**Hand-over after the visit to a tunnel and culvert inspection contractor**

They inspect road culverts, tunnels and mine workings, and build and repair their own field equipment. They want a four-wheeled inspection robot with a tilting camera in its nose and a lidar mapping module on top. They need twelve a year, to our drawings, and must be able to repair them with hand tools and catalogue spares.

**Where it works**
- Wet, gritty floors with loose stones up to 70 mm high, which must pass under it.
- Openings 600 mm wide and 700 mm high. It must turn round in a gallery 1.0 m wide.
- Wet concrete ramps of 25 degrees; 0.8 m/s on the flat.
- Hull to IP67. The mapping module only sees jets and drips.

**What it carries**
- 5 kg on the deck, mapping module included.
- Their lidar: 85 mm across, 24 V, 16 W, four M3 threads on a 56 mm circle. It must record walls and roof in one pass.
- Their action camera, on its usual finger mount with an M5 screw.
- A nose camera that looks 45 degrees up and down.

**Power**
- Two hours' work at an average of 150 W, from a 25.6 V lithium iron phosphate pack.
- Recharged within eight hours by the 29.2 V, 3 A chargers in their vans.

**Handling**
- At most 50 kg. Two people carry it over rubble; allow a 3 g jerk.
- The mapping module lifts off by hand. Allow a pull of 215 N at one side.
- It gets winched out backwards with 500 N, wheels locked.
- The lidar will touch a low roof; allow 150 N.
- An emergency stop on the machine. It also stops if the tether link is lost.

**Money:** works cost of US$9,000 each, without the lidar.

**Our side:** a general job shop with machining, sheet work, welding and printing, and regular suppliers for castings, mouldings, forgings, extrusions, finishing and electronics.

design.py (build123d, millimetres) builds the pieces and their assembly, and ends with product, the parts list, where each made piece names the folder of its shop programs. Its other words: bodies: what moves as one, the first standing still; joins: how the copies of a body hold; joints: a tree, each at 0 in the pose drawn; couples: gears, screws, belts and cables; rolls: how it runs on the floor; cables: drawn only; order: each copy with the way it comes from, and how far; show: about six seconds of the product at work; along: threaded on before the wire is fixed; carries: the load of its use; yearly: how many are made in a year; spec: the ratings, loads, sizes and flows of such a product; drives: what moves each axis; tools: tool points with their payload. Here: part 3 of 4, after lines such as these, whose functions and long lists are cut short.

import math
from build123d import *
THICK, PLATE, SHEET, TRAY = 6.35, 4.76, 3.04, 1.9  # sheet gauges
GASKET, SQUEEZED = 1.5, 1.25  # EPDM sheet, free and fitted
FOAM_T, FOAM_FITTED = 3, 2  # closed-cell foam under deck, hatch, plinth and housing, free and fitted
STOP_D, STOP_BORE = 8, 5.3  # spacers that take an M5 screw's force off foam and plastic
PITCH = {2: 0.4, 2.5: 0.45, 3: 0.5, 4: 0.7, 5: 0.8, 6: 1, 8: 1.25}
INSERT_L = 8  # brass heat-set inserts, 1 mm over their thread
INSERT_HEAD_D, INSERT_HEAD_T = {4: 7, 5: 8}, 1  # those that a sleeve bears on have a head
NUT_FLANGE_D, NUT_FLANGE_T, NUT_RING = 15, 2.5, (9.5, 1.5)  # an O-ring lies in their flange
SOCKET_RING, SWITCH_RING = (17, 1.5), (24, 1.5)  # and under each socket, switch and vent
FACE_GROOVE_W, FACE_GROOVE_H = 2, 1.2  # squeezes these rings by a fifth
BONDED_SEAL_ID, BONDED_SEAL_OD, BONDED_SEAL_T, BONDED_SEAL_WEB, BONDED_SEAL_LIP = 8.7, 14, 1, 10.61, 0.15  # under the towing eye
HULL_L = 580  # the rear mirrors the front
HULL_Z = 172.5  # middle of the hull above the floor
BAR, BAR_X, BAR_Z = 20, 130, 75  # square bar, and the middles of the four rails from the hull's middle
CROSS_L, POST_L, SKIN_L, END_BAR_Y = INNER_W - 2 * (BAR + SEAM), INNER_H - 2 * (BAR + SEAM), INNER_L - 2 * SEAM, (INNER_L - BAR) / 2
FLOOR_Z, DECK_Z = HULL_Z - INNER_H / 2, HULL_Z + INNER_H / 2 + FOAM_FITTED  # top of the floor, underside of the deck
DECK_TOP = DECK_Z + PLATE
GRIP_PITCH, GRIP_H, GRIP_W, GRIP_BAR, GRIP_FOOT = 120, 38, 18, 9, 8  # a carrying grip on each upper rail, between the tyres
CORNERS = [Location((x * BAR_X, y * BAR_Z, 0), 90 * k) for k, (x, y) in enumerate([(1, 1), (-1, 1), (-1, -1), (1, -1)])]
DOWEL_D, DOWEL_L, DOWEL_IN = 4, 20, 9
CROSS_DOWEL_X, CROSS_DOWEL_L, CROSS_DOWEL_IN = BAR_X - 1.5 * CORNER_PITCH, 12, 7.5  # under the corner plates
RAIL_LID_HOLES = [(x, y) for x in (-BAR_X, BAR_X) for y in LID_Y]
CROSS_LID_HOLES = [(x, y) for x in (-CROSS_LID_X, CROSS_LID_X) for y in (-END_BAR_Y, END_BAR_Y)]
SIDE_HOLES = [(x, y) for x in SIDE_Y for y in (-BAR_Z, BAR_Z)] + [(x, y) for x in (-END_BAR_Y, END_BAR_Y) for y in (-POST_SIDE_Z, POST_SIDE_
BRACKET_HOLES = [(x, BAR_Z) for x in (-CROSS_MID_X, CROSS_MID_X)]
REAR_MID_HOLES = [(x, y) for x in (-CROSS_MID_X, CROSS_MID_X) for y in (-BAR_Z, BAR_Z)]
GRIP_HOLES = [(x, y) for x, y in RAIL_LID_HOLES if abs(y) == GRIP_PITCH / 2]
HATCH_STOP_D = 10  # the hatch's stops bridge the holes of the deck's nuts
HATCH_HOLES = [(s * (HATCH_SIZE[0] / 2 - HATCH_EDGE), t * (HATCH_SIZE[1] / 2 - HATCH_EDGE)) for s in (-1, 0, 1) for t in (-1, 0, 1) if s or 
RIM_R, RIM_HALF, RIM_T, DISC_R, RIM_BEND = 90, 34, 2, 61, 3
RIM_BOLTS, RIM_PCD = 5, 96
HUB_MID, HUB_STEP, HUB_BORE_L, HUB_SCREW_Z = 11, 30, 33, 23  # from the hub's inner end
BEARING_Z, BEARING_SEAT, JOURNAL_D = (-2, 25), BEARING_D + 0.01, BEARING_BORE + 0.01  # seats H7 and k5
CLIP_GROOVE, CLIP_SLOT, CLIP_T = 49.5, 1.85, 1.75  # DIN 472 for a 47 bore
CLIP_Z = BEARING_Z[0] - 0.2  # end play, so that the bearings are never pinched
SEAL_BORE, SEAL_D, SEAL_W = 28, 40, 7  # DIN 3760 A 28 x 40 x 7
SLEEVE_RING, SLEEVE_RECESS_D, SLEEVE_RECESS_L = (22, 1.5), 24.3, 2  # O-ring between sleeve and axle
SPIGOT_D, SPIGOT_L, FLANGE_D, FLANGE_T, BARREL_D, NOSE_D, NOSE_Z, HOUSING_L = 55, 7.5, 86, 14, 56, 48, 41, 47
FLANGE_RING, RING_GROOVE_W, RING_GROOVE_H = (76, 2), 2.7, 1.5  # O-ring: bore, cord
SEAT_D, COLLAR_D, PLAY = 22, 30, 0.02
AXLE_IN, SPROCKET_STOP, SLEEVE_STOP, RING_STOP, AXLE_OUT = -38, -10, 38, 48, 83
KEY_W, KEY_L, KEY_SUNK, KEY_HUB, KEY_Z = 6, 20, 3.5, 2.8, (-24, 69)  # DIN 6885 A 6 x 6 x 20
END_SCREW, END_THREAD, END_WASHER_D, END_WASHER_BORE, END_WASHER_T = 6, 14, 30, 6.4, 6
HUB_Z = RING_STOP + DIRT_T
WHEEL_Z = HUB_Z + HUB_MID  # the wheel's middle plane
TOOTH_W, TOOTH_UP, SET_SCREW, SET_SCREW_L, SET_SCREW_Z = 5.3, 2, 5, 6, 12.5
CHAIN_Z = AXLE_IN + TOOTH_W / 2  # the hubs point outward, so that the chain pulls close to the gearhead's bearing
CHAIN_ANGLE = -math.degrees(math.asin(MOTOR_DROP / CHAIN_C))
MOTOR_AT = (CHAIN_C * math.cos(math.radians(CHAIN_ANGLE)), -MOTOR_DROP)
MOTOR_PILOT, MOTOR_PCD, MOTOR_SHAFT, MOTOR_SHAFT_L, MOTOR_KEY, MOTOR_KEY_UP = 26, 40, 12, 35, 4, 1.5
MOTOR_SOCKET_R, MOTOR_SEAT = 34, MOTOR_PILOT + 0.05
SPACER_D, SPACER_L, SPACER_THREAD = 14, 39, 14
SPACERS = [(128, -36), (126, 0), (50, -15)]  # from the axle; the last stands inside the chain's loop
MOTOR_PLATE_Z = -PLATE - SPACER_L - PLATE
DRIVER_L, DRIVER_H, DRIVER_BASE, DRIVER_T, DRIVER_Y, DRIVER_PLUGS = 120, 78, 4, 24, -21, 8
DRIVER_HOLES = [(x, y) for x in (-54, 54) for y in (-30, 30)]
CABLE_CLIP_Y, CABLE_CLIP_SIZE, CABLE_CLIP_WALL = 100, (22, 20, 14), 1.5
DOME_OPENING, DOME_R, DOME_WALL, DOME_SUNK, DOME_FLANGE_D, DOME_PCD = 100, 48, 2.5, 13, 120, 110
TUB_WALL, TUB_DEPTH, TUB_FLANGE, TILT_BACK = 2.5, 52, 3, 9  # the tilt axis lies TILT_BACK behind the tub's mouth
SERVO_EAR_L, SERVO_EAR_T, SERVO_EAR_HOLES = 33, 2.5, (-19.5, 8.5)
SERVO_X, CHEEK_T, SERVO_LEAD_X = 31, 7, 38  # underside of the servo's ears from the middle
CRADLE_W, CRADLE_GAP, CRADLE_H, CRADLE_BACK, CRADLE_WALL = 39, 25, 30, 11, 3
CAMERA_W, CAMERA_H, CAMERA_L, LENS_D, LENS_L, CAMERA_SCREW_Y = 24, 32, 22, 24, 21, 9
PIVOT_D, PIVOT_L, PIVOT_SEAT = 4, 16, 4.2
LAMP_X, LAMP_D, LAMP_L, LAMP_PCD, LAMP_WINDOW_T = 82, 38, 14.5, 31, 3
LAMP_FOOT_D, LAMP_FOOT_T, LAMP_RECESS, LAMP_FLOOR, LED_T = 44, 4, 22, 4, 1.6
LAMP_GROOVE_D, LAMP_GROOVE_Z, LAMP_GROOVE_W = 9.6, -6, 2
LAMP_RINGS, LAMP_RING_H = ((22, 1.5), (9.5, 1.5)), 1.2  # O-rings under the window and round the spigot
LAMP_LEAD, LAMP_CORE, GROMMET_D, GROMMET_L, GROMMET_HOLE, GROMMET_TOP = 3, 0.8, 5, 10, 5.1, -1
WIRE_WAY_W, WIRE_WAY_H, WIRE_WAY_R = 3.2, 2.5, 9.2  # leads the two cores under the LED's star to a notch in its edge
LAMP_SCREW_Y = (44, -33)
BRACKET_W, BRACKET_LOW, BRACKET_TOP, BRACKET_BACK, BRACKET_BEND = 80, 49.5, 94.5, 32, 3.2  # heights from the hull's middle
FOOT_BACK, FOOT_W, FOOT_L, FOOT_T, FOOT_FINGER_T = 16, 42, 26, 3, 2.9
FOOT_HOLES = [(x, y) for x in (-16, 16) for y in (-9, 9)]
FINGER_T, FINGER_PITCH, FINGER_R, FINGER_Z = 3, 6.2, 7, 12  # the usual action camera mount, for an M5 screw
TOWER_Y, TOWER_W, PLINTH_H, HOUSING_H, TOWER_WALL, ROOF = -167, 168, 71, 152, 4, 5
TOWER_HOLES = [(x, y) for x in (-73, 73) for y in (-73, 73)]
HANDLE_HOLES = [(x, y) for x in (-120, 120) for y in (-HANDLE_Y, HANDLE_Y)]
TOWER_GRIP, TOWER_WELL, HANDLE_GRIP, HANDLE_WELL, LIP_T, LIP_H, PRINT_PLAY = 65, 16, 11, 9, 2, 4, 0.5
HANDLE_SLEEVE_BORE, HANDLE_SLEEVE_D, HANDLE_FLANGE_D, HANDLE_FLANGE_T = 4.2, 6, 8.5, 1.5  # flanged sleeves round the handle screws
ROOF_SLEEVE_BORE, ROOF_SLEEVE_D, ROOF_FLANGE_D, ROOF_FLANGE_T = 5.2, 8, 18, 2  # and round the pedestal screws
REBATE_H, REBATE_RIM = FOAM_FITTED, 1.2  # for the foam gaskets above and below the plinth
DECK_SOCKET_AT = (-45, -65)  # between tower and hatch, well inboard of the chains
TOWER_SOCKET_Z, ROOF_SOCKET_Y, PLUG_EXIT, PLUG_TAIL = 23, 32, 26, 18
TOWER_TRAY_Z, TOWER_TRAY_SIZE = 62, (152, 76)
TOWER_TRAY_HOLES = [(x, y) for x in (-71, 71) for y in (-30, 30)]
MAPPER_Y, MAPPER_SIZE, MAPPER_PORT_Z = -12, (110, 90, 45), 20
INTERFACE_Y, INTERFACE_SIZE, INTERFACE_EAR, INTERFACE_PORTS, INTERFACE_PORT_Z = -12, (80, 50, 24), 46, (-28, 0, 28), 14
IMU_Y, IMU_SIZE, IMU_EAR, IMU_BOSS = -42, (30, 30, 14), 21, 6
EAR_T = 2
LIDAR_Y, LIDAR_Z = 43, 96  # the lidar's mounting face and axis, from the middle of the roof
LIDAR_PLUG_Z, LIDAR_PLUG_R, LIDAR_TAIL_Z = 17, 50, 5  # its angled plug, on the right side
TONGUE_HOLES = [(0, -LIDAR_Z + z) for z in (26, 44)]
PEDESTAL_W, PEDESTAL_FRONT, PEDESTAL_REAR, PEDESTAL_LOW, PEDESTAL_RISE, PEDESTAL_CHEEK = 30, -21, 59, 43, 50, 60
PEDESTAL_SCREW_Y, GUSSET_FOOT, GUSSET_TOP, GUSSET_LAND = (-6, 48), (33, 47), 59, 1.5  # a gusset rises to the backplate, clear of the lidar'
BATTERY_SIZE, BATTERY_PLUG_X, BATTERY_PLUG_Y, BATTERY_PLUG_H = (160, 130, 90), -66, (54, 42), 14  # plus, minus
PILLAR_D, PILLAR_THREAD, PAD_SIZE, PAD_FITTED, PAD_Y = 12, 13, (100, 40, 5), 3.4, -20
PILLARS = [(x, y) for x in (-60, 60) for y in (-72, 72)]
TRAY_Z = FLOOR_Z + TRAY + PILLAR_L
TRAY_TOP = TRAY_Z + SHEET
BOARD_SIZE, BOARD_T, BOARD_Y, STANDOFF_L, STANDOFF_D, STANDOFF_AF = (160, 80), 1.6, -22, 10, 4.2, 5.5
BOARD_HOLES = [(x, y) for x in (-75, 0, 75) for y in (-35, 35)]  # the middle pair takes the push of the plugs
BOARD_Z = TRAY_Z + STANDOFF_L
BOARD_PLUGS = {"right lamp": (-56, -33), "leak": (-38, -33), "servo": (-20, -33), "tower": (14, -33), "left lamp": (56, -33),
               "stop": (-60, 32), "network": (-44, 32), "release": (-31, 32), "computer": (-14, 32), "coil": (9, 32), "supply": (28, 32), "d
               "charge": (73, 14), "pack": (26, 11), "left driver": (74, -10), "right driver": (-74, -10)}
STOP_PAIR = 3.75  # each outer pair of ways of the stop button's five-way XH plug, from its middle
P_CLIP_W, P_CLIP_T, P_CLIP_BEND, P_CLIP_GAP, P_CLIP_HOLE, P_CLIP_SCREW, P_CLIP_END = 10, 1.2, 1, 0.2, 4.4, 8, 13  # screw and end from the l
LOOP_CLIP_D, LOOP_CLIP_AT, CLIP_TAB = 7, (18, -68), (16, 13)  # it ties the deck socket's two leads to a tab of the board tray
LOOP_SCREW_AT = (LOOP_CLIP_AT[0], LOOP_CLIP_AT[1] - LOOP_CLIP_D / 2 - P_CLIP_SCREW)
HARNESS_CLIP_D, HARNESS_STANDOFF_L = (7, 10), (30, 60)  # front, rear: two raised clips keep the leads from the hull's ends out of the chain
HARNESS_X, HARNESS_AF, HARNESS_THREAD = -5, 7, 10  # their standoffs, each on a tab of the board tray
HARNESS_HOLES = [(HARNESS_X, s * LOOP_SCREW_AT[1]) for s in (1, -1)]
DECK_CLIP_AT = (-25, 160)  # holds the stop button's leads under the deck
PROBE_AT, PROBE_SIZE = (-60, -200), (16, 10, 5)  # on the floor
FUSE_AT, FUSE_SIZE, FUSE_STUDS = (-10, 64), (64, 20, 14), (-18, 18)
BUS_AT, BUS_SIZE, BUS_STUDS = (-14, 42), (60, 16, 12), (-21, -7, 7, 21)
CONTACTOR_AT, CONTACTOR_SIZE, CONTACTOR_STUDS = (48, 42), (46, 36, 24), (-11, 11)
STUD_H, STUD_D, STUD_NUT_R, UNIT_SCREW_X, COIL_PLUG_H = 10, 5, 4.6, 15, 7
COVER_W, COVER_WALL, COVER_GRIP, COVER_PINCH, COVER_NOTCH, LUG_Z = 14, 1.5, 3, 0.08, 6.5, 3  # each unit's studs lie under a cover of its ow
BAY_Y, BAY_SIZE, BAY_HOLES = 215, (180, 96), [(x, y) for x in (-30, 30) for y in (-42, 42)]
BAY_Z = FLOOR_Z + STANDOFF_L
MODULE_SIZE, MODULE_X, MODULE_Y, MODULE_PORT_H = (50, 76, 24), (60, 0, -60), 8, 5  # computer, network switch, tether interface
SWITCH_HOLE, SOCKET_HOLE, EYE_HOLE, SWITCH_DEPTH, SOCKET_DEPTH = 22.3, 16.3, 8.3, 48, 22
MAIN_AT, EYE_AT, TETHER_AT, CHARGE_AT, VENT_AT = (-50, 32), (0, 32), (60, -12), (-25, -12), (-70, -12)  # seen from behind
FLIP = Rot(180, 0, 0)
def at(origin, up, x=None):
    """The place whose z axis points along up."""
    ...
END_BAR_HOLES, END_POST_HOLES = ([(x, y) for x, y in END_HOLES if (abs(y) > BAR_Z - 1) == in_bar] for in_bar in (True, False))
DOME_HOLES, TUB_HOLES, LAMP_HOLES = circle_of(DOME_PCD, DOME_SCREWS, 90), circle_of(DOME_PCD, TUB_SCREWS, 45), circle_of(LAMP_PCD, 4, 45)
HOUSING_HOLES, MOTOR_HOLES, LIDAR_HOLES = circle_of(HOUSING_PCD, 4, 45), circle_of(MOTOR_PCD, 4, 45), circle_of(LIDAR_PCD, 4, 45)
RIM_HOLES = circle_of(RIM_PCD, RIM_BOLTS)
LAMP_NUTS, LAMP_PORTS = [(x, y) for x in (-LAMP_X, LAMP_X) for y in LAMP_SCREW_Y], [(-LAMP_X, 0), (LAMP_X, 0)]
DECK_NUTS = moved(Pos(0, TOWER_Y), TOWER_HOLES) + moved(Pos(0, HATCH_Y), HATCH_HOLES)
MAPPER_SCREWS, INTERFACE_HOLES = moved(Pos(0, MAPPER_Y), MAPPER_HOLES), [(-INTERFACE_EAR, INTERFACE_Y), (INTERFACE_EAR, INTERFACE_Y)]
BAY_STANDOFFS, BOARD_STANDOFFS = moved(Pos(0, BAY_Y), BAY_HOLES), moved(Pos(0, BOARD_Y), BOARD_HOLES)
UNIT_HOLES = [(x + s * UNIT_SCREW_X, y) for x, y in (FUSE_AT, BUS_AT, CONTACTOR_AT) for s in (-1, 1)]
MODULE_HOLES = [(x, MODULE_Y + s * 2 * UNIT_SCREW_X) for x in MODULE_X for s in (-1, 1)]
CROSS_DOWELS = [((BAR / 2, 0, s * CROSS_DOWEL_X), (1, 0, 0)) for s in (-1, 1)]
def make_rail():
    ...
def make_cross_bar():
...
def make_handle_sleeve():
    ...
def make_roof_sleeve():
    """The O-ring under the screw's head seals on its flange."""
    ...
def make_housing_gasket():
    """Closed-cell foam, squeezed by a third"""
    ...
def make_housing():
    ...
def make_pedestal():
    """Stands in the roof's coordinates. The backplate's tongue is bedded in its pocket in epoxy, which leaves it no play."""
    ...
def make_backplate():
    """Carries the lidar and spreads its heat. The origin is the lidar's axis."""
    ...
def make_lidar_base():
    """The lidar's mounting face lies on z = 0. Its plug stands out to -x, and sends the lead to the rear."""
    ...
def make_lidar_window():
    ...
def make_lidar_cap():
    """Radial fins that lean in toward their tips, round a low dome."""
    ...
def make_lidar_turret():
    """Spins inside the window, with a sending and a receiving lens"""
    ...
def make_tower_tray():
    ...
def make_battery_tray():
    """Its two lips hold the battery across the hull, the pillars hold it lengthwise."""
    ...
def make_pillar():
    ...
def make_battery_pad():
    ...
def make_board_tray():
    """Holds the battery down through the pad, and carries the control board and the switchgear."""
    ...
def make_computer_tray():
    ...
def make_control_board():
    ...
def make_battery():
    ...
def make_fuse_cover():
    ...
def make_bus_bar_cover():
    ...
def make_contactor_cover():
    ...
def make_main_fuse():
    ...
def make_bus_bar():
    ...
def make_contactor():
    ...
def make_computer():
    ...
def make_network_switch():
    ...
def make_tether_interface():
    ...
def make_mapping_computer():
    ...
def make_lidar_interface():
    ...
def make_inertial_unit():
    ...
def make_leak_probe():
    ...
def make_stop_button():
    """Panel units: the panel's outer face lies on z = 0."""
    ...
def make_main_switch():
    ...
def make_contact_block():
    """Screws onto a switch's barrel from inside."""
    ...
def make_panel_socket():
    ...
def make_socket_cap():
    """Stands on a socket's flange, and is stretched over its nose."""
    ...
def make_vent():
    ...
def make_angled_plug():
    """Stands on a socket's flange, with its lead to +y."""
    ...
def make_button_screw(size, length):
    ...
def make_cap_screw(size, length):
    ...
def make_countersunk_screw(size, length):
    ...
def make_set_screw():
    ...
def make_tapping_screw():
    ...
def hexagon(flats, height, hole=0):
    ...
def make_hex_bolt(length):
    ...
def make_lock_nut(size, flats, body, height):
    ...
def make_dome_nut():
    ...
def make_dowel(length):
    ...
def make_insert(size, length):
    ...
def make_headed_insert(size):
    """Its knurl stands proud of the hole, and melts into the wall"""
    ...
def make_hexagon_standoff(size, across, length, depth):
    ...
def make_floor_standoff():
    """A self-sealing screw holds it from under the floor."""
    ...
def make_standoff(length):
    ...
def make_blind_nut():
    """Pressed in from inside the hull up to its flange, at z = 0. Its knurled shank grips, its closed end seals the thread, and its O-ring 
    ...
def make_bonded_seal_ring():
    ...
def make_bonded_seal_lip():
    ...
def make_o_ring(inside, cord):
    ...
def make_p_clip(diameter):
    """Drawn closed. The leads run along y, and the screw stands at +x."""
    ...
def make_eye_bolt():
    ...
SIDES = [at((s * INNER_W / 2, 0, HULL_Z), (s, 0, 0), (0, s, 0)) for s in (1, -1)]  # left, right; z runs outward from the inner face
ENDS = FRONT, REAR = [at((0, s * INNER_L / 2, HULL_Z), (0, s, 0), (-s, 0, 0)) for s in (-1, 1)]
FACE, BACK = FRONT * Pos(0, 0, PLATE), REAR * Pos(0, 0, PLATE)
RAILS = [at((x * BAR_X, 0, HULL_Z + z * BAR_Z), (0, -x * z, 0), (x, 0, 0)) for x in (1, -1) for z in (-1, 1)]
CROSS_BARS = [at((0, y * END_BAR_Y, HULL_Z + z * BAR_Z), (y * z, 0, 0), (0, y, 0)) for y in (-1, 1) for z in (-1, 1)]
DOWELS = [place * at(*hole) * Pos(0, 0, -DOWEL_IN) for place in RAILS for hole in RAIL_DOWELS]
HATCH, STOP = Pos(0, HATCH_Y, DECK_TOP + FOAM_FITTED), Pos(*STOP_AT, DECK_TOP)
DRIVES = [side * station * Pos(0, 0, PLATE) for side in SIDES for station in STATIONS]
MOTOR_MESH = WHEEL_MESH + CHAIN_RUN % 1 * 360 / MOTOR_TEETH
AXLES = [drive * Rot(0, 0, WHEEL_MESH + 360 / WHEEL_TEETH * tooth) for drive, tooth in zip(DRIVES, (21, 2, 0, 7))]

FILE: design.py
RIMS = [drive * Location((0, 0, WHEEL_Z), turn) for drive, turn in zip(DRIVES, (268, 221, 90, 304))]
MOTORS = [drive * Pos(*MOTOR_AT, MOTOR_PLATE_Z) for drive in DRIVES]
WHEEL_SPROCKETS = [axle * Pos(0, 0, CHAIN_Z) for axle in AXLES]
MOTOR_SPROCKETS = [drive * Location((*MOTOR_AT, CHAIN_Z), MOTOR_MESH) for drive in DRIVES]
WHEEL_SETS = [p * s for p in WHEEL_SPROCKETS for s in set_screw_places(SEAT_D / 2 - KEY_SUNK + KEY_W + SET_SCREW_L, SEAT_R + SET_SCREW_L)]
MOTOR_SETS = [p * s for p in MOTOR_SPROCKETS for s in set_screw_places(MOTOR_SHAFT / 2 + MOTOR_KEY_UP + SET_SCREW_L, MOTOR_SHAFT / 2 + SET_SCREW_L)]
KEYS = [[axle * at((SEAT_D / 2 - KEY_SUNK, 0, z), (1, 0, 0), (0, 0, 1)) for axle in AXLES] for z in KEY_Z]
LOCK_SCREW_L = 10
LOCK_SCREWS = [axle * at((SEAT_D / 2 - KEY_SUNK + KEY_W + LOCK_SCREW_L, 0, HUB_Z + HUB_SCREW_Z), (1, 0, 0)) for axle in AXLES]
DRIVERS = [side * Pos(0, DRIVER_Y) * Rot(0, 180, 0) for side in SIDES]

DOME = FRONT * Pos(0, 0, -SQUEEZED)
TUB = DOME * Pos(0, 0, -DOME_WALL - PLATE)
TILT = TUB * Pos(0, 0, -TILT_BACK)
SERVO = TILT * at((SERVO_X, 0, 0), (-1, 0, 0), (0, 0, 1))
LAMPS = [FACE * Pos(x, 0, SQUEEZED + SHEET) for x in (LAMP_X, -LAMP_X)]
FOOT = Pos(0, FOOT_BACK - HULL_L / 2, HULL_Z + BRACKET_TOP + SHEET)
FINGERS_W = 2 * FINGER_PITCH + FOOT_FINGER_T

TOWER = Pos(0, TOWER_Y, DECK_TOP)
PLINTH = TOWER * Pos(0, 0, SHEET)
HOUSING = PLINTH * Pos(0, 0, PLINTH_H)
ROOF_TOP = HOUSING * Pos(0, 0, HOUSING_H)
LIDAR = ROOF_TOP * at((0, LIDAR_Y, LIDAR_Z), (0, -1, 0), (1, 0, 0))
DECK_SOCKET, ROOF_SOCKET = Location((*DECK_SOCKET_AT, DECK_TOP), 90), ROOF_TOP * Pos(-LIDAR_PLUG_R, ROOF_SOCKET_Y)
TOWER_SOCKET = PLINTH * at((0, TOWER_W / 2, TOWER_SOCKET_Z), (0, 1, 0), (-1, 0, 0))
MAPPER, TOWER_TRAY = PLINTH * Pos(0, MAPPER_Y), PLINTH * Pos(0, 0, TOWER_TRAY_Z)
INTERFACE = TOWER_TRAY * Pos(0, INTERFACE_Y, TRAY)
IMU = ROOF_TOP * Pos(0, IMU_Y, -ROOF - IMU_BOSS) * FLIP

BATTERY, PROBE = Pos(0, 0, FLOOR_Z + TRAY), Pos(*PROBE_AT, FLOOR_Z)
BOARD = Pos(0, BOARD_Y, BOARD_Z)
FUSE, BUS, CONTACTOR = (Pos(*p, TRAY_TOP) for p in (FUSE_AT, BUS_AT, CONTACTOR_AT))
LOOP_CLIP, LOOP_SCREW = Location((*LOOP_CLIP_AT, TRAY_TOP), -90), Pos(*LOOP_SCREW_AT, TRAY_TOP + 2 * P_CLIP_T + P_CLIP_GAP)
HARNESS_TOPS = [Pos(*hole, TRAY_TOP + length) for hole, length in zip(HARNESS_HOLES, HARNESS_STANDOFF_L)]
HARNESS_CLIPS = [top * Pos(-diameter / 2 - P_CLIP_SCREW, 0) for top, diameter in zip(HARNESS_TOPS, HARNESS_CLIP_D)]
HARNESS_SCREWS = [top * Pos(0, 0, 2 * P_CLIP_T + P_CLIP_GAP) for top in HARNESS_TOPS]
DECK_CLIP = at((*DECK_CLIP_AT, DECK_Z), (0, 1, 0), (-1, 0, 0))
BAY = Pos(0, BAY_Y, BAY_Z)
COMPUTER, NETWORK, TETHER = (BAY * Pos(x, MODULE_Y, TRAY) for x in MODULE_X)


def spots(place, points, z=0, under=False):
    """Places on a plate for what goes in from above it, or from under it."""
    return [place * Pos(x, y, z) * (FLIP if under else Location()) for x, y in points]


if __name__ == "__main__":
    button = {size: make_button_screw(*size) for size in [(3, 6), (3, 8), (3, 12), (3, 16), (4, 8), (4, 16), (5, 12), (5, 16), (5, 20), (6, 16)]}
    cap = {size: make_cap_screw(*size) for size in [(2, 6), (2.5, 20), (4, 20), (5, 20), (5, 25), (5, 80)]}
    countersunk = {size: make_countersunk_screw(*size) for size in [(3, 8), (4, 12), (5, 16)]}
    insert, headed_insert = {3: make_insert(3, INSERT_L - 2), 4: make_insert(4, INSERT_L)}, {size: make_headed_insert(size) for size in INSERT_HEAD_D}
    set_screw, tapping_screw, lock_nut = make_set_screw(), make_tapping_screw(), make_lock_nut(6, 10, 5.2, 7)
    rim_bolt, tension_screw, lock_screw, dowel, cross_dowel = make_hex_bolt(12), make_hex_bolt(16), make_hex_bolt(LOCK_SCREW_L), make_dowel(DOWEL_L), make_dowel(CROSS_DOWEL_L)
    small_nut, panel_nut, blind_nut, cable_clip, grommet = make_lock_nut(3, 5.5, 2.4, 4), hexagon(20, 4, 16), make_blind_nut(), make_cable_clip(), ring(LAMP_LEAD, GROMMET_D, GROMMET_L)
    washer_4, washer_5, washer_6, clip_washer, hub_washer = ring(4.3, 12, 1), ring(5.3, 15, 1), ring(6.4, 12, 1.6), ring(4.3, 9, 0.8), make_hub_washer()
    gasket_stop, hatch_stop, tower_sleeve, grip = ring(STOP_BORE, STOP_D, FOAM_FITTED), ring(STOP_BORE, HATCH_STOP_D, FOAM_FITTED), ring(STOP_BORE, STOP_D, TOWER_GRIP), make_grip()
    standoff, floor_standoff, handle_sleeve, roof_sleeve = make_standoff(STANDOFF_L), make_floor_standoff(), make_handle_sleeve(), make_roof_sleeve()
    flange_ring, sleeve_ring, window_ring, spigot_ring = (make_o_ring(*size) for size in (FLANGE_RING, SLEEVE_RING, *LAMP_RINGS))
    nut_ring, socket_ring, switch_ring = (make_o_ring(*size) for size in (NUT_RING, SOCKET_RING, SWITCH_RING))

    rail, cross_bar, post, side_plate, corner_plate, pillar = make_rail(), make_cross_bar(), make_post(), make_side_plate(), make_corner_plate(), make_pillar()
    axle_housing, axle, wear_sleeve, dirt_ring, motor_plate, spacer = make_axle_housing(), make_axle(), make_wear_sleeve(), make_dirt_ring(), make_motor_plate(), make_motor_spacer()
    inner_ring, outer_ring, circlip, seal, key = make_bearing_inner(), make_bearing_outer(), make_circlip(), make_shaft_seal(), make_key()
    gearhead, motor, brake, shaft, driver = make_gearhead(), make_drive_motor(), make_motor_brake(), make_gearhead_shaft(), make_motor_driver()
    wheel_sprocket, motor_sprocket, chain = make_wheel_sprocket(), make_motor_sprocket(), make_chain()
    hub, outer_rim, inner_rim, tyre, tube = make_hub(), make_outer_rim(), make_inner_rim(), make_tyre(), make_inner_tube()
    lamp_gasket, lamp_plate, lamp_body, lamp_window, led, reflector = make_lamp_gasket(), make_lamp_plate(), make_lamp_body(), make_lamp_window(), make_lamp_led(), make_lamp_reflector()
    socket, angled_plug, contact_block, housing_gasket, here = make_panel_socket(), make_angled_plug(), make_contact_block(), make_housing_gasket(), Location()

    assembly = Compound(children=[
        Pos(0, 0, FLOOR_Z - SHEET) * make_floor(),  # Floor-1
        *[place * rail for place in RAILS],  # Rail
        *[at((x * BAR_X, y * END_BAR_Y, HULL_Z), (0, 0, -x * y), (0, y, 0)) * post for x in (1, -1) for y in (-1, 1)],  # Post
        *[place * cross_bar for place in CROSS_BARS],  # Cross bar
        *[side * side_plate for side in SIDES],  # Side plate
        *[p * button[5, 16] for side in SIDES for p in spots(side, SIDE_HOLES, PLATE)],  # Side screw
        *[p * button[5, 12] for p in spots(here, RAIL_LID_HOLES + CROSS_LID_HOLES, FLOOR_Z - SHEET, True)],  # Floor screw
        Pos(0, 0, DECK_Z - FOAM_FITTED) * make_deck_gasket(),  # Deck gasket-1
        *[p * gasket_stop for p in spots(here, RAIL_LID_HOLES + CROSS_LID_HOLES, DECK_Z - FOAM_FITTED)],  # Deck stop
        Pos(0, 0, DECK_Z) * make_deck(),  # Deck-1
        *[p * button[5, 16] for p in spots(here, [p for p in RAIL_LID_HOLES if p not in GRIP_HOLES], DECK_TOP)],  # Deck screw
        *[p * countersunk[5, 16] for p in spots(here, CROSS_LID_HOLES, DECK_TOP)],  # Deck end screw
        *[p * blind_nut for p in spots(here, DECK_NUTS, DECK_Z)],  # Deck nut
        *[p * nut_ring for p in spots(here, DECK_NUTS, DECK_Z - FACE_GROOVE_H / 2)],  # Deck nut O-ring
        *[Pos(x, 0, DECK_TOP) * grip for x in (BAR_X, -BAR_X)],  # Grip
        *[p * cap[5, 25] for p in spots(here, GRIP_HOLES, DECK_TOP + GRIP_FOOT)],  # Grip screw
        HATCH * Pos(0, 0, -FOAM_FITTED) * make_hatch_gasket(),  # Hatch gasket-1
        *[p * hatch_stop for p in spots(HATCH, HATCH_HOLES, -FOAM_FITTED)],  # Hatch stop
        HATCH * make_hatch(),  # Hatch-1
        *[p * button[5, 16] for p in spots(HATCH, HATCH_HOLES, SHEET)],  # Hatch screw
        FRONT * make_front_plate(),  # Front plate-1
        *[p * blind_nut for p in spots(FRONT, LAMP_NUTS)],  # Front plate nut
        *[p * nut_ring for p in spots(FRONT, LAMP_NUTS, -FACE_GROOVE_H / 2)],  # Front nut O-ring
        REAR * make_rear_plate(),  # Rear plate-1
        *[place * dowel for place in DOWELS],  # Dowel
        *[place * at(*hole) * Pos(0, 0, -CROSS_DOWEL_IN) * cross_dowel for place in CROSS_BARS for hole in CROSS_DOWELS],  # Cross dowel
        *[end * Pos(0, 0, PLATE) * corner * corner_plate for end in ENDS for corner in CORNERS],  # Corner plate
        *[p * button[5, 20] for end in ENDS for p in spots(end, END_BAR_HOLES + END_POST_HOLES, PLATE + THICK)],  # Corner screw
        *[p * button[5, 16] for p in spots(BACK, REAR_MID_HOLES)],  # Rear screw

        *[drive * axle_housing for drive in DRIVES],  # Axle housing
        *[drive * Pos(0, 0, RING_GROOVE_H / 2) * flange_ring for drive in DRIVES],  # Housing O-ring
        *[p * button[5, 12] for drive in DRIVES for p in spots(drive, HOUSING_HOLES, -PLATE, True)],  # Housing screw
        *[place * axle for place in AXLES],  # Axle
        *[drive * Pos(0, 0, z) * inner_ring for drive in DRIVES for z in BEARING_Z],  # Bearing inner ring
        *[drive * Pos(0, 0, z) * outer_ring for drive in DRIVES for z in BEARING_Z],  # Bearing outer ring
        *[drive * Pos(0, 0, CLIP_Z - CLIP_SLOT) * circlip for drive in DRIVES],  # Circlip
        *[drive * Pos(0, 0, HOUSING_L - SEAL_W) * seal for drive in DRIVES],  # Shaft seal
        *[place * Pos(0, 0, SLEEVE_STOP) * wear_sleeve for place in AXLES],  # Wear sleeve
        *[place * Pos(0, 0, RING_STOP - SLEEVE_RECESS_L / 2) * sleeve_ring for place in AXLES],  # Sleeve O-ring
        *[place * Pos(0, 0, RING_STOP) * dirt_ring for place in AXLES],  # Dirt ring
        *[place * key for place in KEYS[0]],  # Sprocket key
        *[place * key for place in KEYS[1]],  # Hub key
        *[place * wheel_sprocket for place in WHEEL_SPROCKETS],  # Wheel sprocket
        *[place * set_screw for place in WHEEL_SETS],  # Wheel sprocket screw
        *[drive * Location((0, 0, CHAIN_Z), CHAIN_ANGLE) * chain for drive in DRIVES],  # Chain
        *[p * spacer for drive in DRIVES for p in spots(drive, SPACERS, -PLATE - SPACER_L)],  # Motor spacer
        *[p * button[6, 16] for drive in DRIVES for p in spots(drive, SPACERS)],  # Spacer screw
        *[place * motor_plate for place in MOTORS],  # Motor plate
        *[p * washer_6 for drive in DRIVES for p in spots(drive, SPACERS, MOTOR_PLATE_Z, True)],  # Tension washer
        *[p * tension_screw for drive in DRIVES for p in spots(drive, SPACERS, MOTOR_PLATE_Z - 1.6, True)],  # Tension screw
        *[p * countersunk[5, 16] for place in MOTORS for p in spots(place, MOTOR_HOLES, PLATE)],  # Motor screw
        *[place * gearhead for place in MOTORS],  # Gearhead
        *[place * motor for place in MOTORS],  # Drive motor
        *[place * brake for place in MOTORS],  # Brake and encoder
        *[place * Rot(0, 0, MOTOR_MESH) * shaft for place in MOTORS],  # Gearhead shaft
        *[place * motor_sprocket for place in MOTOR_SPROCKETS],  # Motor sprocket
        *[place * set_screw for place in MOTOR_SETS],  # Motor sprocket screw
        *[place * driver for place in DRIVERS],  # Motor driver
        *[p * button[4, 8] for place in DRIVERS for p in spots(place, DRIVER_HOLES, DRIVER_BASE)],  # Driver screw
        *[side * Pos(x, BAR_Z - BAR / 2, -BAR / 2) * Rot(0, 90, 0) * cable_clip for side in SIDES for x in (-CABLE_CLIP_Y, CABLE_CLIP_Y)],  # Cable clip

        *[place * Pos(0, 0, HUB_Z) * hub for place in AXLES],  # Hub
        *[place * outer_rim for place in RIMS],  # Outer rim
        *[place * FLIP * inner_rim for place in RIMS],  # Inner rim
        *[place * tyre for place in RIMS],  # Tyre
        *[place * tube for place in RIMS],  # Inner tube
        *[p * rim_bolt for place in RIMS for p in spots(place, RIM_HOLES, RIM_T)],  # Rim bolt
        *[p * lock_nut for place in RIMS for p in spots(place, RIM_HOLES, -RIM_T, True)],  # Rim nut
        *[place * Pos(0, 0, HUB_Z + HUB_BORE_L) * hub_washer for place in AXLES],  # Hub washer
        *[place * Pos(0, 0, HUB_Z + HUB_BORE_L + END_WASHER_T) * button[END_SCREW, 16] for place in AXLES],  # Hub screw
        *[place * lock_screw for place in LOCK_SCREWS],  # Lock screw

        FRONT * Pos(0, 0, -GASKET) * make_dome_gasket(),  # Dome gasket-1
        DOME * make_dome(),  # Dome-1
        TUB * make_dome_ring(),  # Dome ring-1
        *[p * button[3, 12] for p in spots(FACE, DOME_HOLES)],  # Dome screw
        TUB * make_camera_tub(),  # Camera tub-1
        *[p * button[3, 6] for p in spots(TUB, TUB_HOLES, -TUB_FLANGE, True)],  # Tub screw
        SERVO * make_servo_case(),  # Servo case-1
        SERVO * make_servo_output(),  # Servo output-1
        *[p * tapping_screw for p in spots(SERVO, [(x, 0) for x in SERVO_EAR_HOLES], 0, True)],  # Servo screw
        TILT * make_camera_cradle(),  # Camera cradle-1
        TILT * at((CRADLE_GAP / 2 + 2.5, 0, 0), (-1, 0, 0)) * cap[2, 6],  # Horn screw-1
        TILT * at((-CRADLE_GAP / 2 - 0.5, 0, 0), (-1, 0, 0)) * make_dowel(PIVOT_L),  # Pivot pin-1
        TILT * Pos(0, 0, -CRADLE_BACK) * make_dome_camera(),  # Dome camera-1
        *[p * cap[2, 6] for p in spots(TILT, [(0, -CAMERA_SCREW_Y), (0, CAMERA_SCREW_Y)], -CRADLE_BACK - CRADLE_WALL, True)],  # Camera screw

        *[lamp * Pos(0, 0, -SQUEEZED - SHEET) * lamp_gasket for lamp in LAMPS],  # Lamp gasket
        *[lamp * Pos(0, 0, -SHEET) * lamp_plate for lamp in LAMPS],  # Lamp plate
        *[p * button[5, 12] for lamp in LAMPS for p in spots(lamp, [(0, y) for y in LAMP_SCREW_Y])],  # Lamp plate screw
        *[lamp * lamp_body for lamp in LAMPS],  # Lamp body
        *[lamp * Pos(0, 0, LAMP_GROOVE_Z - LAMP_GROOVE_W / 2) * spigot_ring for lamp in LAMPS],  # Spigot O-ring
        *[lamp * Pos(0, 0, GROMMET_TOP - GROMMET_L) * grommet for lamp in LAMPS],  # Lead grommet
        *[lamp * Pos(0, 0, LAMP_FLOOR) * led for lamp in LAMPS],  # Lamp LED
        *[lamp * Pos(0, 0, LAMP_FLOOR + LED_T) * reflector for lamp in LAMPS],  # Lamp reflector
        *[lamp * Pos(0, 0, LAMP_L - LAMP_RING_H / 2) * window_ring for lamp in LAMPS],  # Window O-ring
        *[lamp * Pos(0, 0, LAMP_L) * lamp_window for lamp in LAMPS],  # Lamp window
        *[p * cap[2.5, 20] for lamp in LAMPS for p in spots(lamp, LAMP_HOLES, LAMP_L + LAMP_WINDOW_T)],  # Window screw

        FACE * make_camera_bracket(),  # Camera bracket-1
        *[p * button[5, 16] for p in spots(FACE, BRACKET_HOLES, SHEET)],  # Bracket screw
        FOOT * make_camera_foot(),  # Camera foot-1
        *[p * button[3, 16] for p in spots(FOOT, FOOT_HOLES, -SHEET, True)],  # Foot screw
        *[p * small_nut for p in spots(FOOT, FOOT_HOLES, FOOT_T)],  # Foot nut
        FOOT * make_action_frame(),  # Action camera frame-1
        FOOT * make_action_camera(),  # Action camera-1
        FOOT * make_action_lens(),  # Action camera lens-1
        FOOT * at((-FINGERS_W / 2, 0, FINGER_Z), (-1, 0, 0)) * cap[5, 20],  # Mount screw-1
        FOOT * at((FINGERS_W / 2, 0, FINGER_Z), (1, 0, 0)) * make_dome_nut(),  # Mount nut-1

        Pos(0, 0, FLOOR_Z) * make_battery_tray(),  # Battery tray-1
        BATTERY * make_battery(),  # Battery-1
        *[p * pillar for p in spots(BATTERY, PILLARS)],  # Pillar
        *[p * button[5, 16] for p in spots(here, PILLARS, FLOOR_Z - SHEET, True)],  # Pillar screw
        Pos(0, PAD_Y, TRAY_Z - PAD_SIZE[2]) * make_battery_pad(),  # Battery pad-1
        Pos(0, 0, TRAY_Z) * make_board_tray(),  # Board tray-1
        *[p * button[5, 12] for p in spots(here, PILLARS, TRAY_TOP)],  # Board tray screw
        *[p * standoff for p in spots(BOARD, BOARD_HOLES, -STANDOFF_L)],  # Board standoff
        BOARD * make_control_board(),  # Control board-1
        *[p * button[3, 6] for p in spots(BOARD, BOARD_HOLES, BOARD_T)],  # Board screw
        FUSE * make_main_fuse(),  # Main fuse-1
        BUS * make_bus_bar(),  # Bus bar-1
        CONTACTOR * make_contactor(),  # Contactor-1
        FUSE * make_fuse_cover(),  # Fuse cover-1
        BUS * make_bus_bar_cover(),  # Bus bar cover-1
        CONTACTOR * make_contactor_cover(),  # Contactor cover-1
        *[p * button[3, 8] for p in spots(here, UNIT_HOLES, TRAY_Z, True)],  # Switchgear screw
        LOOP_CLIP * make_p_clip(LOOP_CLIP_D),  # Loop clip-1
        LOOP_SCREW * clip_washer,  # Loop clip washer-1
        LOOP_SCREW * Pos(0, 0, 0.8) * button[4, 8],  # Loop clip screw-1
        Pos(*HARNESS_HOLES[0], TRAY_TOP) * make_hexagon_standoff(4, HARNESS_AF, HARNESS_STANDOFF_L[0], HARNESS_THREAD),  # Front harness standoff-1
        Pos(*HARNESS_HOLES[1], TRAY_TOP) * make_hexagon_standoff(4, HARNESS_AF, HARNESS_STANDOFF_L[1], HARNESS_THREAD),  # Rear harness standoff-1
        *[p * button[4, 8] for p in spots(here, HARNESS_HOLES, TRAY_Z, True)],  # Harness standoff screw
        HARNESS_CLIPS[0] * make_p_clip(HARNESS_CLIP_D[0]),  # Front harness clip-1
        HARNESS_CLIPS[1] * make_p_clip(HARNESS_CLIP_D[1]),  # Rear harness clip-1
        *[place * clip_washer for place in HARNESS_SCREWS],  # Harness clip washer
        *[place * Pos(0, 0, 0.8) * button[4, 8] for place in HARNESS_SCREWS],  # Harness clip screw
        *[p * floor_standoff for p in spots(here, BAY_STANDOFFS, FLOOR_Z)],  # Floor standoff
        *[p * button[3, 8] for p in spots(here, BAY_STANDOFFS, FLOOR_Z - SHEET, True)],  # Standoff screw
        BAY * make_computer_tray(),  # Computer tray-1
        *[p * button[3, 6] for p in spots(BAY, BAY_HOLES, TRAY)],  # Computer tray screw
        COMPUTER * make_computer(),  # Computer-1
        NETWORK * make_network_switch(),  # Network switch-1
        TETHER * make_tether_interface(),  # Tether interface-1
        *[p * button[3, 8] for p in spots(BAY, MODULE_HOLES, 0, True)],  # Module screw
        PROBE * make_leak_probe(),  # Leak probe-1

        STOP * make_stop_button(),  # Stop button-1
        STOP * contact_block,  # Stop contacts-1
        DECK_CLIP * cable_clip,  # Deck clip-1
        BACK * Pos(*MAIN_AT) * make_main_switch(),  # Main switch-1
        BACK * Pos(*MAIN_AT) * contact_block,  # Main switch contacts-1
        BACK * Pos(*TETHER_AT) * socket,  # Tether socket-1
        BACK * Pos(*CHARGE_AT) * socket,  # Charge socket-1
        BACK * Pos(*CHARGE_AT, 3) * make_socket_cap(),  # Charge cap-1
        BACK * Pos(*VENT_AT) * make_vent(),  # Vent-1
        DECK_SOCKET * socket,  # Deck socket-1
        *[p * Pos(0, 0, FACE_GROOVE_H / 2) * socket_ring for p in (*spots(BACK, [TETHER_AT, CHARGE_AT, VENT_AT]), DECK_SOCKET, TOWER_SOCKET, ROOF_SOCKET)],  # Panel O-ring
        *[p * Pos(0, 0, FACE_GROOVE_H / 2) * switch_ring for p in (BACK * Pos(*MAIN_AT), STOP)],  # Barrel O-ring
        *[p * panel_nut for p in spots(REAR, [TETHER_AT, CHARGE_AT, VENT_AT], 0, True) + spots(DECK_SOCKET, [(0, 0)], -PLATE, True)],  # Panel nut
        BACK * Pos(*EYE_AT) * make_bonded_seal_ring(),  # Bonded seal ring-1
        BACK * Pos(*EYE_AT) * make_bonded_seal_lip(),  # Bonded seal lip-1
        BACK * Pos(*EYE_AT, BONDED_SEAL_T) * make_eye_bolt(),  # Towing eye-1
        REAR * Pos(*EYE_AT) * FLIP * hexagon(13, 6.8, 8),  # Eye nut-1

        TOWER * make_tower_base(),  # Tower base-1
        MAPPER * make_mapping_computer(),  # Mapping computer-1
        *[p * countersunk[3, 8] for p in spots(TOWER, MAPPER_SCREWS, 0, True)],  # Mapping computer screw
        PLINTH * make_plinth(),  # Plinth-1
        *[p * insert[4] for p in spots(PLINTH, TOWER_TRAY_HOLES, 0, True)],  # Base insert
        *[p * countersunk[4, 12] for p in spots(TOWER, TOWER_TRAY_HOLES, 0, True)],  # Base screw
        *[p * tower_sleeve for p in spots(PLINTH, TOWER_HOLES)],  # Tower sleeve
        *[p * washer_5 for p in spots(PLINTH, TOWER_HOLES, TOWER_GRIP)],  # Tower washer
        *[p * cap[5, 80] for p in spots(PLINTH, TOWER_HOLES, TOWER_GRIP + 1)],  # Tower screw
        TOWER_SOCKET * socket,  # Tower socket-1
        ROOF_SOCKET * socket,  # Roof socket-1
        *[place * Pos(0, 0, -wall) * FLIP * panel_nut for place, wall in ((TOWER_SOCKET, TOWER_WALL + PRINT_PLAY + LIP_T), (ROOF_SOCKET, ROOF))],  # Socket nut
        *[place * Pos(0, 0, 3) * angled_plug for place in (DECK_SOCKET, TOWER_SOCKET)],  # Tower plug
        ROOF_SOCKET * Pos(0, 0, 3) * angled_plug,  # Lidar plug-1
        *[p * insert[3] for p in spots(TOWER_TRAY, TOWER_TRAY_HOLES)],  # Plinth insert
        TOWER_TRAY * make_tower_tray(),  # Tower tray-1
        *[p * button[3, 8] for p in spots(TOWER_TRAY, TOWER_TRAY_HOLES, TRAY)],  # Tower tray screw
        INTERFACE * make_lidar_interface(),  # Lidar interface-1
        *[p * button[3, 12] for p in spots(TOWER_TRAY, INTERFACE_HOLES, TRAY + EAR_T)],  # Interface screw
        *[p * small_nut for p in spots(TOWER_TRAY, INTERFACE_HOLES, 0, True)],  # Interface nut
        *[PLINTH * Pos(0, 0, z) * housing_gasket for z in (PLINTH_H - REBATE_H, REBATE_H - FOAM_T)],  # Housing gasket
        HOUSING * make_housing(),  # Housing-1
        *[p * headed_insert[4] for p in spots(HOUSING, HANDLE_HOLES, 0, True)],  # Handle insert
        *[p * handle_sleeve for p in spots(HOUSING, HANDLE_HOLES, -HANDLE_GRIP)],  # Handle sleeve
        *[p * cap[4, 20] for p in spots(HOUSING, HANDLE_HOLES, -HANDLE_GRIP - HANDLE_FLANGE_T, True)],  # Handle screw
        *[p * insert[3] for p in spots(IMU, [(-IMU_EAR, 0), (IMU_EAR, 0)])],  # Roof insert
        IMU * make_inertial_unit(),  # Inertial unit-1
        *[p * button[3, 8] for p in spots(IMU, [(-IMU_EAR, 0), (IMU_EAR, 0)], EAR_T)],  # Inertial unit screw
        ROOF_TOP * make_pedestal(),  # Pedestal-1
        *[p * headed_insert[5] for p in spots(ROOF_TOP, [(0, y) for y in PEDESTAL_SCREW_Y], 0, True)],  # Pedestal insert
        *[p * roof_sleeve for p in spots(ROOF_TOP, [(0, y) for y in PEDESTAL_SCREW_Y], -ROOF)],  # Roof sleeve
        *[p * button[5, 16] for p in spots(ROOF_TOP, [(0, y) for y in PEDESTAL_SCREW_Y], -ROOF - ROOF_FLANGE_T, True)],  # Pedestal screw
        LIDAR * Pos(0, 0, -THICK) * make_backplate(),  # Backplate-1
        *[p * washer_4 for p in spots(LIDAR, TONGUE_HOLES, LIDAR_Y - PEDESTAL_REAR, True)],  # Backplate washer
        *[p * button[4, 16] for p in spots(LIDAR, TONGUE_HOLES, LIDAR_Y - PEDESTAL_REAR - 1, True)],  # Backplate screw
        LIDAR * make_lidar_base(),  # Lidar base-1
        LIDAR * make_lidar_window(),  # Lidar window-1
        LIDAR * make_lidar_cap(),  # Lidar cap-1
        LIDAR * make_lidar_turret(),  # Lidar turret-1
        *[p * button[3, 12] for p in spots(LIDAR, LIDAR_HOLES, -THICK, True)],  # Lidar screw
    ])


# ================================================================ the product
def point(place, *offset):
    return tuple(round(v, 2) for v in (place * Pos(*offset or (0, 0, 0))).position)


def way(place, sign=1):
    return tuple(round(sign * v, 4) for v in place.z_axis.direction)


def every(name, count, first=1):
    return [f"{name}-{k}" for k in range(first, first + count)]


def share(k, **counts):
    """The copies that belong to the k-th of several like sets, so many of each name."""
    return [copy for name, count in counts.items() for copy in every(name.replace("_", " "), count, k * count + 1)]


def put(copies, comes_from=None, travel=30):
    step = {"put": [copies] if isinstance(copies, str) else copies}
    return step | ({"from": comes_from, "travel": travel} if comes_from else {})


def group(name, *steps):
    return {"group": name, "steps": list(steps)}

def with_ring(unit, o_ring, comes_from):
    """A panel unit gets its O-ring, in a dab of grease, before it goes into its hole."""
    return group(unit.lower(), put(f"{unit}-1"), put(o_ring, comes_from))


def made(name, material, finish):
    return {name: {"folder": name.lower().replace(" ", "_"), "material": material, "finish": finish}}


def bought(names, what, finish, material=None, grams=None, **more):
    entry = {key: value for key, value in {"bought": what, "finish": finish, "material": material, "grams": grams, **more}.items() if value}
    return {name: entry for name in names.split(", ")}


def sealing_screw(names, size, length, grams):
    """Where a screw passes through a wall: a button head with an O-ring in a groove under it; the ring isn't drawn"""
    return bought(names, f"self-sealing button head screw M{size}x{length}, O-ring under the head, stainless A2", STAINLESS, A2, grams, threads=[thread(size, (0, 0, 0), (0, 0, -length), True)])


def harness_standoff(name, length, grams):
    ends = [thread(4, (0, 0, 0), (0, 0, HARNESS_THREAD)), thread(4, (0, 0, length), (0, 0, length - HARNESS_THREAD))]
    return bought(name, f"hexagon standoff M4 x {length}, female-female, {HARNESS_AF} across flats, brass", "brass", "brass", grams, threads=ends)


def thread(size, start, end, male=False, pitch=None):
    return {"male": male, "d": size, "pitch": pitch or PITCH[size], "from": start, "to": end}


def taps(size, points, depth):
    return [thread(size, (x, y, 0), (x, y, depth)) for x, y in points]


def sprocket_threads(hub, shaft, key_depth):
    z = SET_SCREW_Z
    return [thread(SET_SCREW, (shaft / 2 + key_depth, 0, z), (hub / 2, 0, z)), thread(SET_SCREW, (0, shaft / 2, z), (0, hub / 2, z))]


def lead(diameter, finish, *corners, body="frame"):
    """A cable that runs straight between its corners and rounds each to a little over three diameters."""
    points = [Vector(corner) for corner in corners]
    ways = [(b - a).normalized() for a, b in zip(points, points[1:])]
    through = [[body, points[0], ways[0]]]
    for corner, u, v in zip(points[1:], ways, ways[1:]):
        short = 3.2 * diameter * math.tan(math.radians(u.get_angle(v)) / 2)
        through += [["frame", corner - u * short, u], ["frame", corner + v * short, v]]
    through.append(["frame", points[-1], ways[-1]])
    return {"d": diameter, "finish": finish, "through": [[on, [round(v, 2) for v in p], [round(v, 4) for v in u]] for on, p, u in through]}


def over(start, end, level, *by):
    """Corners of a cable that rises from one terminal, runs on a level by the given places, and drops to another."""
    return [start, (*start[:2], level), *[(x, y, level) for x, y in by], (*end[:2], level), end]


def to_rear(end, level):
    """Corners of a cable that runs aft over the motors and meets a fitting in the rear plate."""
    return [(end[0], 178, level), (end[0], 220, end[2]), end]


def drop(end, level):
    """Corners of a cable that comes down on a terminal."""
    return [(*end[:2], level), end]


def lug(place, level=None, out=21):
    """Corners of a cable that leaves a stud flat, through the notch of its cover, and then rises to a level."""
    start, turn = (point(place, x, 0, LUG_Z) for x in (STUD_NUT_R, out))
    return [start, turn] + ([(*turn[:2], level)] if level else [])


def plug(name, aside=0):
    return point(BOARD * Pos(*BOARD_PLUGS[name]), aside, 0, BOARD_T + 7)


def port(unit, place):
    return point(unit, *place, MODULE_SIZE[2] + MODULE_PORT_H)


def terminal(side, row, k):
    return point(DRIVERS[side], row[1][k], DRIVER_H / 2 + DRIVER_PLUGS, row[0])


def riser(start, end, y):
    """Corners of a cable that leaves a port to the rear or the front, runs upright at y, and comes to a port at another height."""
    return [start, (start[0], y, start[2]), (end[0], y, end[2]), end]


def motor_lead(k, diameter, finish, socket_z, row, out, level):
    """From a motor's tail, which lies on the far side of the hull, to the driver on that side."""
    x, y, z = point(MOTORS[k], -MOTOR_SOCKET_R, 0, socket_z)
    end = min((terminal(1 - k // 2, row, n) for n in (0, -1)), key=lambda p: abs(p[1] - y))
    turn = y + math.copysign(out, y)
    return lead(diameter, finish, (x, y, z), (x, turn, z), (x, turn, level), (end[0], turn, level), (*end[:2], level), end)


def clipped(end, name):
    """Corners of a lead before and behind the front (0) or the rear (1) harness clip, on its way from the board toward that end of the hull."""
    size, (diameter, angle) = HARNESS_CLIP_D[end], HARNESS_LEADS[end][name]
    x, _, z = point(HARNESS_CLIPS[end] * Pos(0, 0, P_CLIP_T + size / 2) * Rot(0, angle, 0), 0, 0, (size - diameter) / 2)
    return [(x, y, z) for y in HARNESS_RUN[end]]


def to_clip(end, name, level=None):
    """Corners of a lead that rises from its plug on the board, to a level or to its own place in a harness clip, and runs through that clip."""
    held = clipped(end, name)
    return [*drop(plug(name), level or held[0][2])[::-1], *held]


def lamp_leads(lamp, name):
    """The sheathed lead ends in the grommet; its two cores run on under the star, and up through the notch to the pads."""
    x, y, z = point(lamp, 0, 0, GROMMET_TOP)
    low, high = LAMP_FLOOR - WIRE_WAY_H / 2, LAMP_FLOOR + LED_T + 0.4
    cores = [[point(lamp, s * LAMP_CORE, r, level) for r, level in ((0, GROMMET_TOP), (0, low), (-WIRE_WAY_R, low), (-WIRE_WAY_R, high))] for s in (-1, 1)]
    return [lead(LAMP_LEAD, BLACK, *to_clip(0, name), (x, -272, z), (x, y, z)), lead(LAMP_CORE, RED, *cores[0]), lead(LAMP_CORE, BLACK, *cores[1])]


def stop_lead(side):
    """From one contact of the stop button, without slack, through the clip under the deck to the board."""
    x, y, z = point(STOP, 8 * side, 0, -SWITCH_DEPTH)
    held = [point(DECK_CLIP, 3 - 2 * side, -13.5, along) for along in (20, -20)]
    level = held[0][2]
    return lead(3, RED, (x, y, z), (x, y, 205), (x, 210, 205), (x, 210, level), *held, *drop(plug("stop", STOP_PAIR * side), 240))


def deck_loop(diameter, side, out, level):
    """Corners of one of the deck socket's two leads: from its tail, in a loop that lets the deck rise 75, to the far side of the clip."""
    tail = point(DECK_SOCKET, 2.5 * side, 0, -SOCKET_DEPTH)
    _, y, z = point(LOOP_CLIP, -side * (LOOP_CLIP_D - diameter) / 2, 0, P_CLIP_T + LOOP_CLIP_D / 2)
    return [tail, (*tail[:2], level), (out, y, level), (out, y, z), (-7, y, z)]


RED, BLACK, GREY, BLUE, ORANGE = "red rubber", "black rubber", "grey rubber", "blue rubber", "orange rubber"
ALUMINIUM, BENDING, EPDM, A2 = "aluminium 6061-T6", "aluminium 5052-H32", "rubber EPDM", "stainless steel 304"
STAINLESS, BLACKENED, WHITE = "stainless steel", "blackened steel", "#dfe3e6 paint"
GEARMOTOR = ("brushless planetary gear motor 52 mm, 24 V, 180 W, 53:1, 94 rpm, 12 N m; gearhead on ball bearings for 30 N m and 900 N radial at 12 mm; "
             "with spring-applied brake and magnetic encoder")
WHEEL_UNIT = "pneumatic drive wheel 4.10/3.50-6, 316 x 96, 135 kg at 2 bar, turf tyre and TR13 tube on a bolted two-part rim of 2 mm steel S355MC, keyed hub, bore 22"
WHEEL_PARTS = {"Hub": 1, "Outer_rim": 1, "Inner_rim": 1, "Tyre": 1, "Inner_tube": 1, "Rim_bolt": RIM_BOLTS, "Rim_nut": RIM_BOLTS}
SERVO_UNIT = "micro servo 23 x 12, metal gears, 5 V, 0.35 N m, with horn"
LIDAR_UNIT = "spinning lidar, 64 channels, 85 mm, 24 V 16 W, IP68, with its turret motor and heat-sink cap"
ACTION_UNIT = "action camera 62 x 45, waterproof, with its own cell, in its frame"
STOP_UNIT = "emergency stop button 22 mm, 40 mm head, twist release, 2 NC, IP67"
MAIN_UNIT = "rotary battery switch 22 mm, 48 V, 50 A, IP67"
FUSE_UNIT = "bolt-down fuse 40 A 32 V in its holder, with insulating cover"
BUS_UNIT = "bus bar 100 A with four studs, with insulating cover"
CONTACTOR_UNIT = "DC contactor 48 V 50 A, coil 24 V 3 W, with insulating cover"
SEALED_NUT = "sealed blind press-in nut 15 x 14 with knurled shank 7, thread M5 x 11, stainless, with a captive O-ring 9.5 x 1.5 in its flange"
BONDED_SEAL = "bonded seal M8, 8.7 x 14 x 1, nitrile, 400 bar"
BARREL, BARREL_NUT = [thread(22, (0, 0, 0), (0, 0, -18), True, 1)], [thread(22, (0, 0, -PLATE), (0, 0, -PLATE - 16), False, 1)]
SOCKET_THREAD = [thread(16, (0, 0, 0), (0, 0, -12), True, 1.5)]
PLUS, MINUS = (point(BATTERY, BATTERY_PLUG_X, y, BATTERY_SIZE[2] + BATTERY_PLUG_H) for y in BATTERY_PLUG_Y)
MAIN_POSTS = [point(BACK * Pos(*MAIN_AT), x, 0, -SWITCH_DEPTH) for x in (8, -8)]
TETHER_TAIL, RELEASE_TAIL, CHARGE_TAIL = (point(BACK * Pos(*place), 0, y, -SOCKET_DEPTH) for place, y in ((TETHER_AT, -2), (TETHER_AT, 3), (CHARGE_AT, 0)))
DATA_LOOP, POWER_LOOP, TOP_RUN, ARCH_Z = deck_loop(4, -1, 45, 227), deck_loop(3, 1, 42, 227), 251, 328
HARNESS_LEADS = [  # each lead's diameter, and its angle from the top of the clip's loop
    {"camera": (3, 0), "left lamp": (LAMP_LEAD, 80), "servo": (3, 160), "leak": (2, 220), "right lamp": (LAMP_LEAD, 280)},
    {"data": (4, -10), "charge": (4, 65), "camera": (3, 125), "computer": (4, 185), "network": (3, 245), "release": (3, 290)}]
HARNESS_RUN = [(-66, -125), (60, 95)]  # each bundle runs straight between these y
LOW_RUN, BAY_RUN, TAIL_Y = 224, 146, 250  # levels over the board and over the rear bay's ports; where the leads turn into the rear sockets
PLUG_TAILS = [point(place, 0, PLUG_TAIL, PLUG_EXIT) for place in (DECK_SOCKET, TOWER_SOCKET, ROOF_SOCKET)]
LIDAR_TAIL = point(LIDAR, -LIDAR_PLUG_R, 0, LIDAR_TAIL_Z)
INTERFACE_PLUGS = [point(INTERFACE, x, INTERFACE_SIZE[1] / 2 + 2, INTERFACE_PORT_Z) for x in INTERFACE_PORTS]
MAPPER_REAR, MAPPER_FRONT = (point(MAPPER, x, s * (MAPPER_SIZE[1] / 2 + 2), MAPPER_PORT_Z) for x, s in ((INTERFACE_PORTS[0], 1), (0, -1)))
LIDAR_LOOP = [point(ROOF_TOP, x, y, -60) for x, y in [(-LIDAR_PLUG_R, ROOF_SOCKET_Y), (-LIDAR_PLUG_R, -20), (56, -20), (56, 36), (INTERFACE_PORTS[2], 66)]]
IMU_LOOP = [point(PLINTH, *p) for p in [(0, IMU_Y, 165), (48, IMU_Y, 165), (48, -70, 165), (-48, -70, 165), (-48, -70, 110), (0, -70, 110), (0, -70, MAPPER_PORT_Z)]]
SEALED_SEAMS = {  # the hull's plates and bars are bedded on each other in polyurethane sealant
    "Floor-1": ["Rail-1", "Rail-3", "Cross bar-1", "Cross bar-3"], "Side plate-1": share(0, Rail=2, Post=2), "Side plate-2": share(1, Rail=2, Post=2),
    "Front plate-1": ["Post-1", "Post-3", *share(0, Cross_bar=2), *every("Rail", 4)], "Rear plate-1": ["Post-2", "Post-4", *share(1, Cross_bar=2), *every("Rail", 4)],
    **{f"Rail-{k + 1}": share(k // 2, Post=2) + [f"Cross bar-{k % 2 + 1}", f"Cross bar-{k % 2 + 3}"] for k in range(4)}}
ABOVE, BELOW, AHEAD, BEHIND, LEFT, RIGHT = (0, 0, 1), (0, 0, -1), (0, -1, 0), (0, 1, 0), (1, 0, 0), (-1, 0, 0)


def drive_groups(k):
    """Axle, housing and motor of one drive are built on the bench."""
    out, inside = way(DRIVES[k]), way(DRIVES[k], -1)
    return [
        group(f"axle {k + 1}", put(share(k, Axle=1)),
              put(share(2 * k, Bearing_inner_ring=1, Bearing_outer_ring=1), inside, 70),
              put(share(2 * k + 1, Bearing_inner_ring=1, Bearing_outer_ring=1), out, 70)),
        group(f"housing {k + 1}", put(share(k, Axle_housing=1)), put(f"@axle {k + 1}", inside, 110), put(share(k, Circlip=1), inside, 60),
              put(share(k, Shaft_seal=1), out, 60), put(f"Housing O-ring-{k + 1}", inside, 60), put(share(k, Sprocket_key=1), way(KEYS[0][k])),
              put(share(k, Wear_sleeve=1), out, 60), put(f"Sleeve O-ring-{k + 1}", out, 50), put(share(k, Dirt_ring=1), out, 50), put(share(k, Hub_key=1), way(KEYS[1][k]))),
        group(f"motor {k + 1}", put(share(k, Gearhead=1, Drive_motor=1, Brake_and_encoder=1, Gearhead_shaft=1)), put(share(k, Motor_plate=1), out, 50),
              put(share(k, Motor_screw=4), out, 50), put(share(k, Motor_sprocket=1), out, 50),
              *[put(share(n, Motor_sprocket_screw=1), way(MOTOR_SETS[n])) for n in (2 * k, 2 * k + 1)])]


def axle_steps(k):
    out, inside = way(DRIVES[k]), way(DRIVES[k], -1)
    return [put(f"@housing {k + 1}", out, 60), put(share(k, Housing_screw=4), inside, 60), put(share(k, Wheel_sprocket=1), inside, 50),
            *[put(share(n, Wheel_sprocket_screw=1), way(WHEEL_SETS[n])) for n in (2 * k, 2 * k + 1)]]


def motor_steps(k):
    out, inside = way(DRIVES[k]), way(DRIVES[k], -1)
    return [put(share(k, Motor_spacer=3), inside, 50), put(share(k, Spacer_screw=3), out),
            put(f"@motor {k + 1}", inside, 60), put(share(k, Tension_washer=3), inside, 180), put(share(k, Tension_screw=3), inside, 200),
            put(share(k, Chain=1)) | {"in_place": "wound"}]  # laid round both sprockets and closed by its connecting link


def side_group(k):
    """The two rails are set flush with the side plate's edges while their screws are tightened."""
    out, inside = way(SIDES[k]), way(SIDES[k], -1)
    return group(f"side {k + 1}", put(share(k, Side_plate=1)), *axle_steps(2 * k), *axle_steps(2 * k + 1),
                 put(share(k, Rail=2), inside), *[put(share(n, Dowel=1), way(DOWELS[n])) for n in range(4 * k, 4 * k + 4)], put(share(k, Post=2), inside),
                 put(share(k, Side_screw=16), out), put(share(k, Motor_driver=1), inside), put(share(k, Driver_screw=4), inside, 40), put(share(k, Cable_clip=2), inside),
                 *motor_steps(2 * k), *motor_steps(2 * k + 1))


def cross_bar_group(k):
    return group(f"cross bar {k + 1}", put(share(k, Cross_bar=1)), put(share(k, Cross_dowel=2), way(ENDS[k // 2])))


def end_steps(k):
    """An end plate takes its two cross bars on their dowels, on the bench."""
    out, inside = way(ENDS[k]), way(ENDS[k], -1)
    return [put(f"@cross bar {2 * k + 1}", inside), put(f"@cross bar {2 * k + 2}", inside), put(share(k, Corner_plate=4), out), put(share(2 * k, Corner_screw=8), out)]


def wheel_steps(k):
    out = way(DRIVES[k])
    return [put(share(k, **WHEEL_PARTS), out, 90), put(share(k, Hub_washer=1), out), put(share(k, Hub_screw=1), out, 50), put(share(k, Lock_screw=1), way(LOCK_SCREWS[k]), 12)]
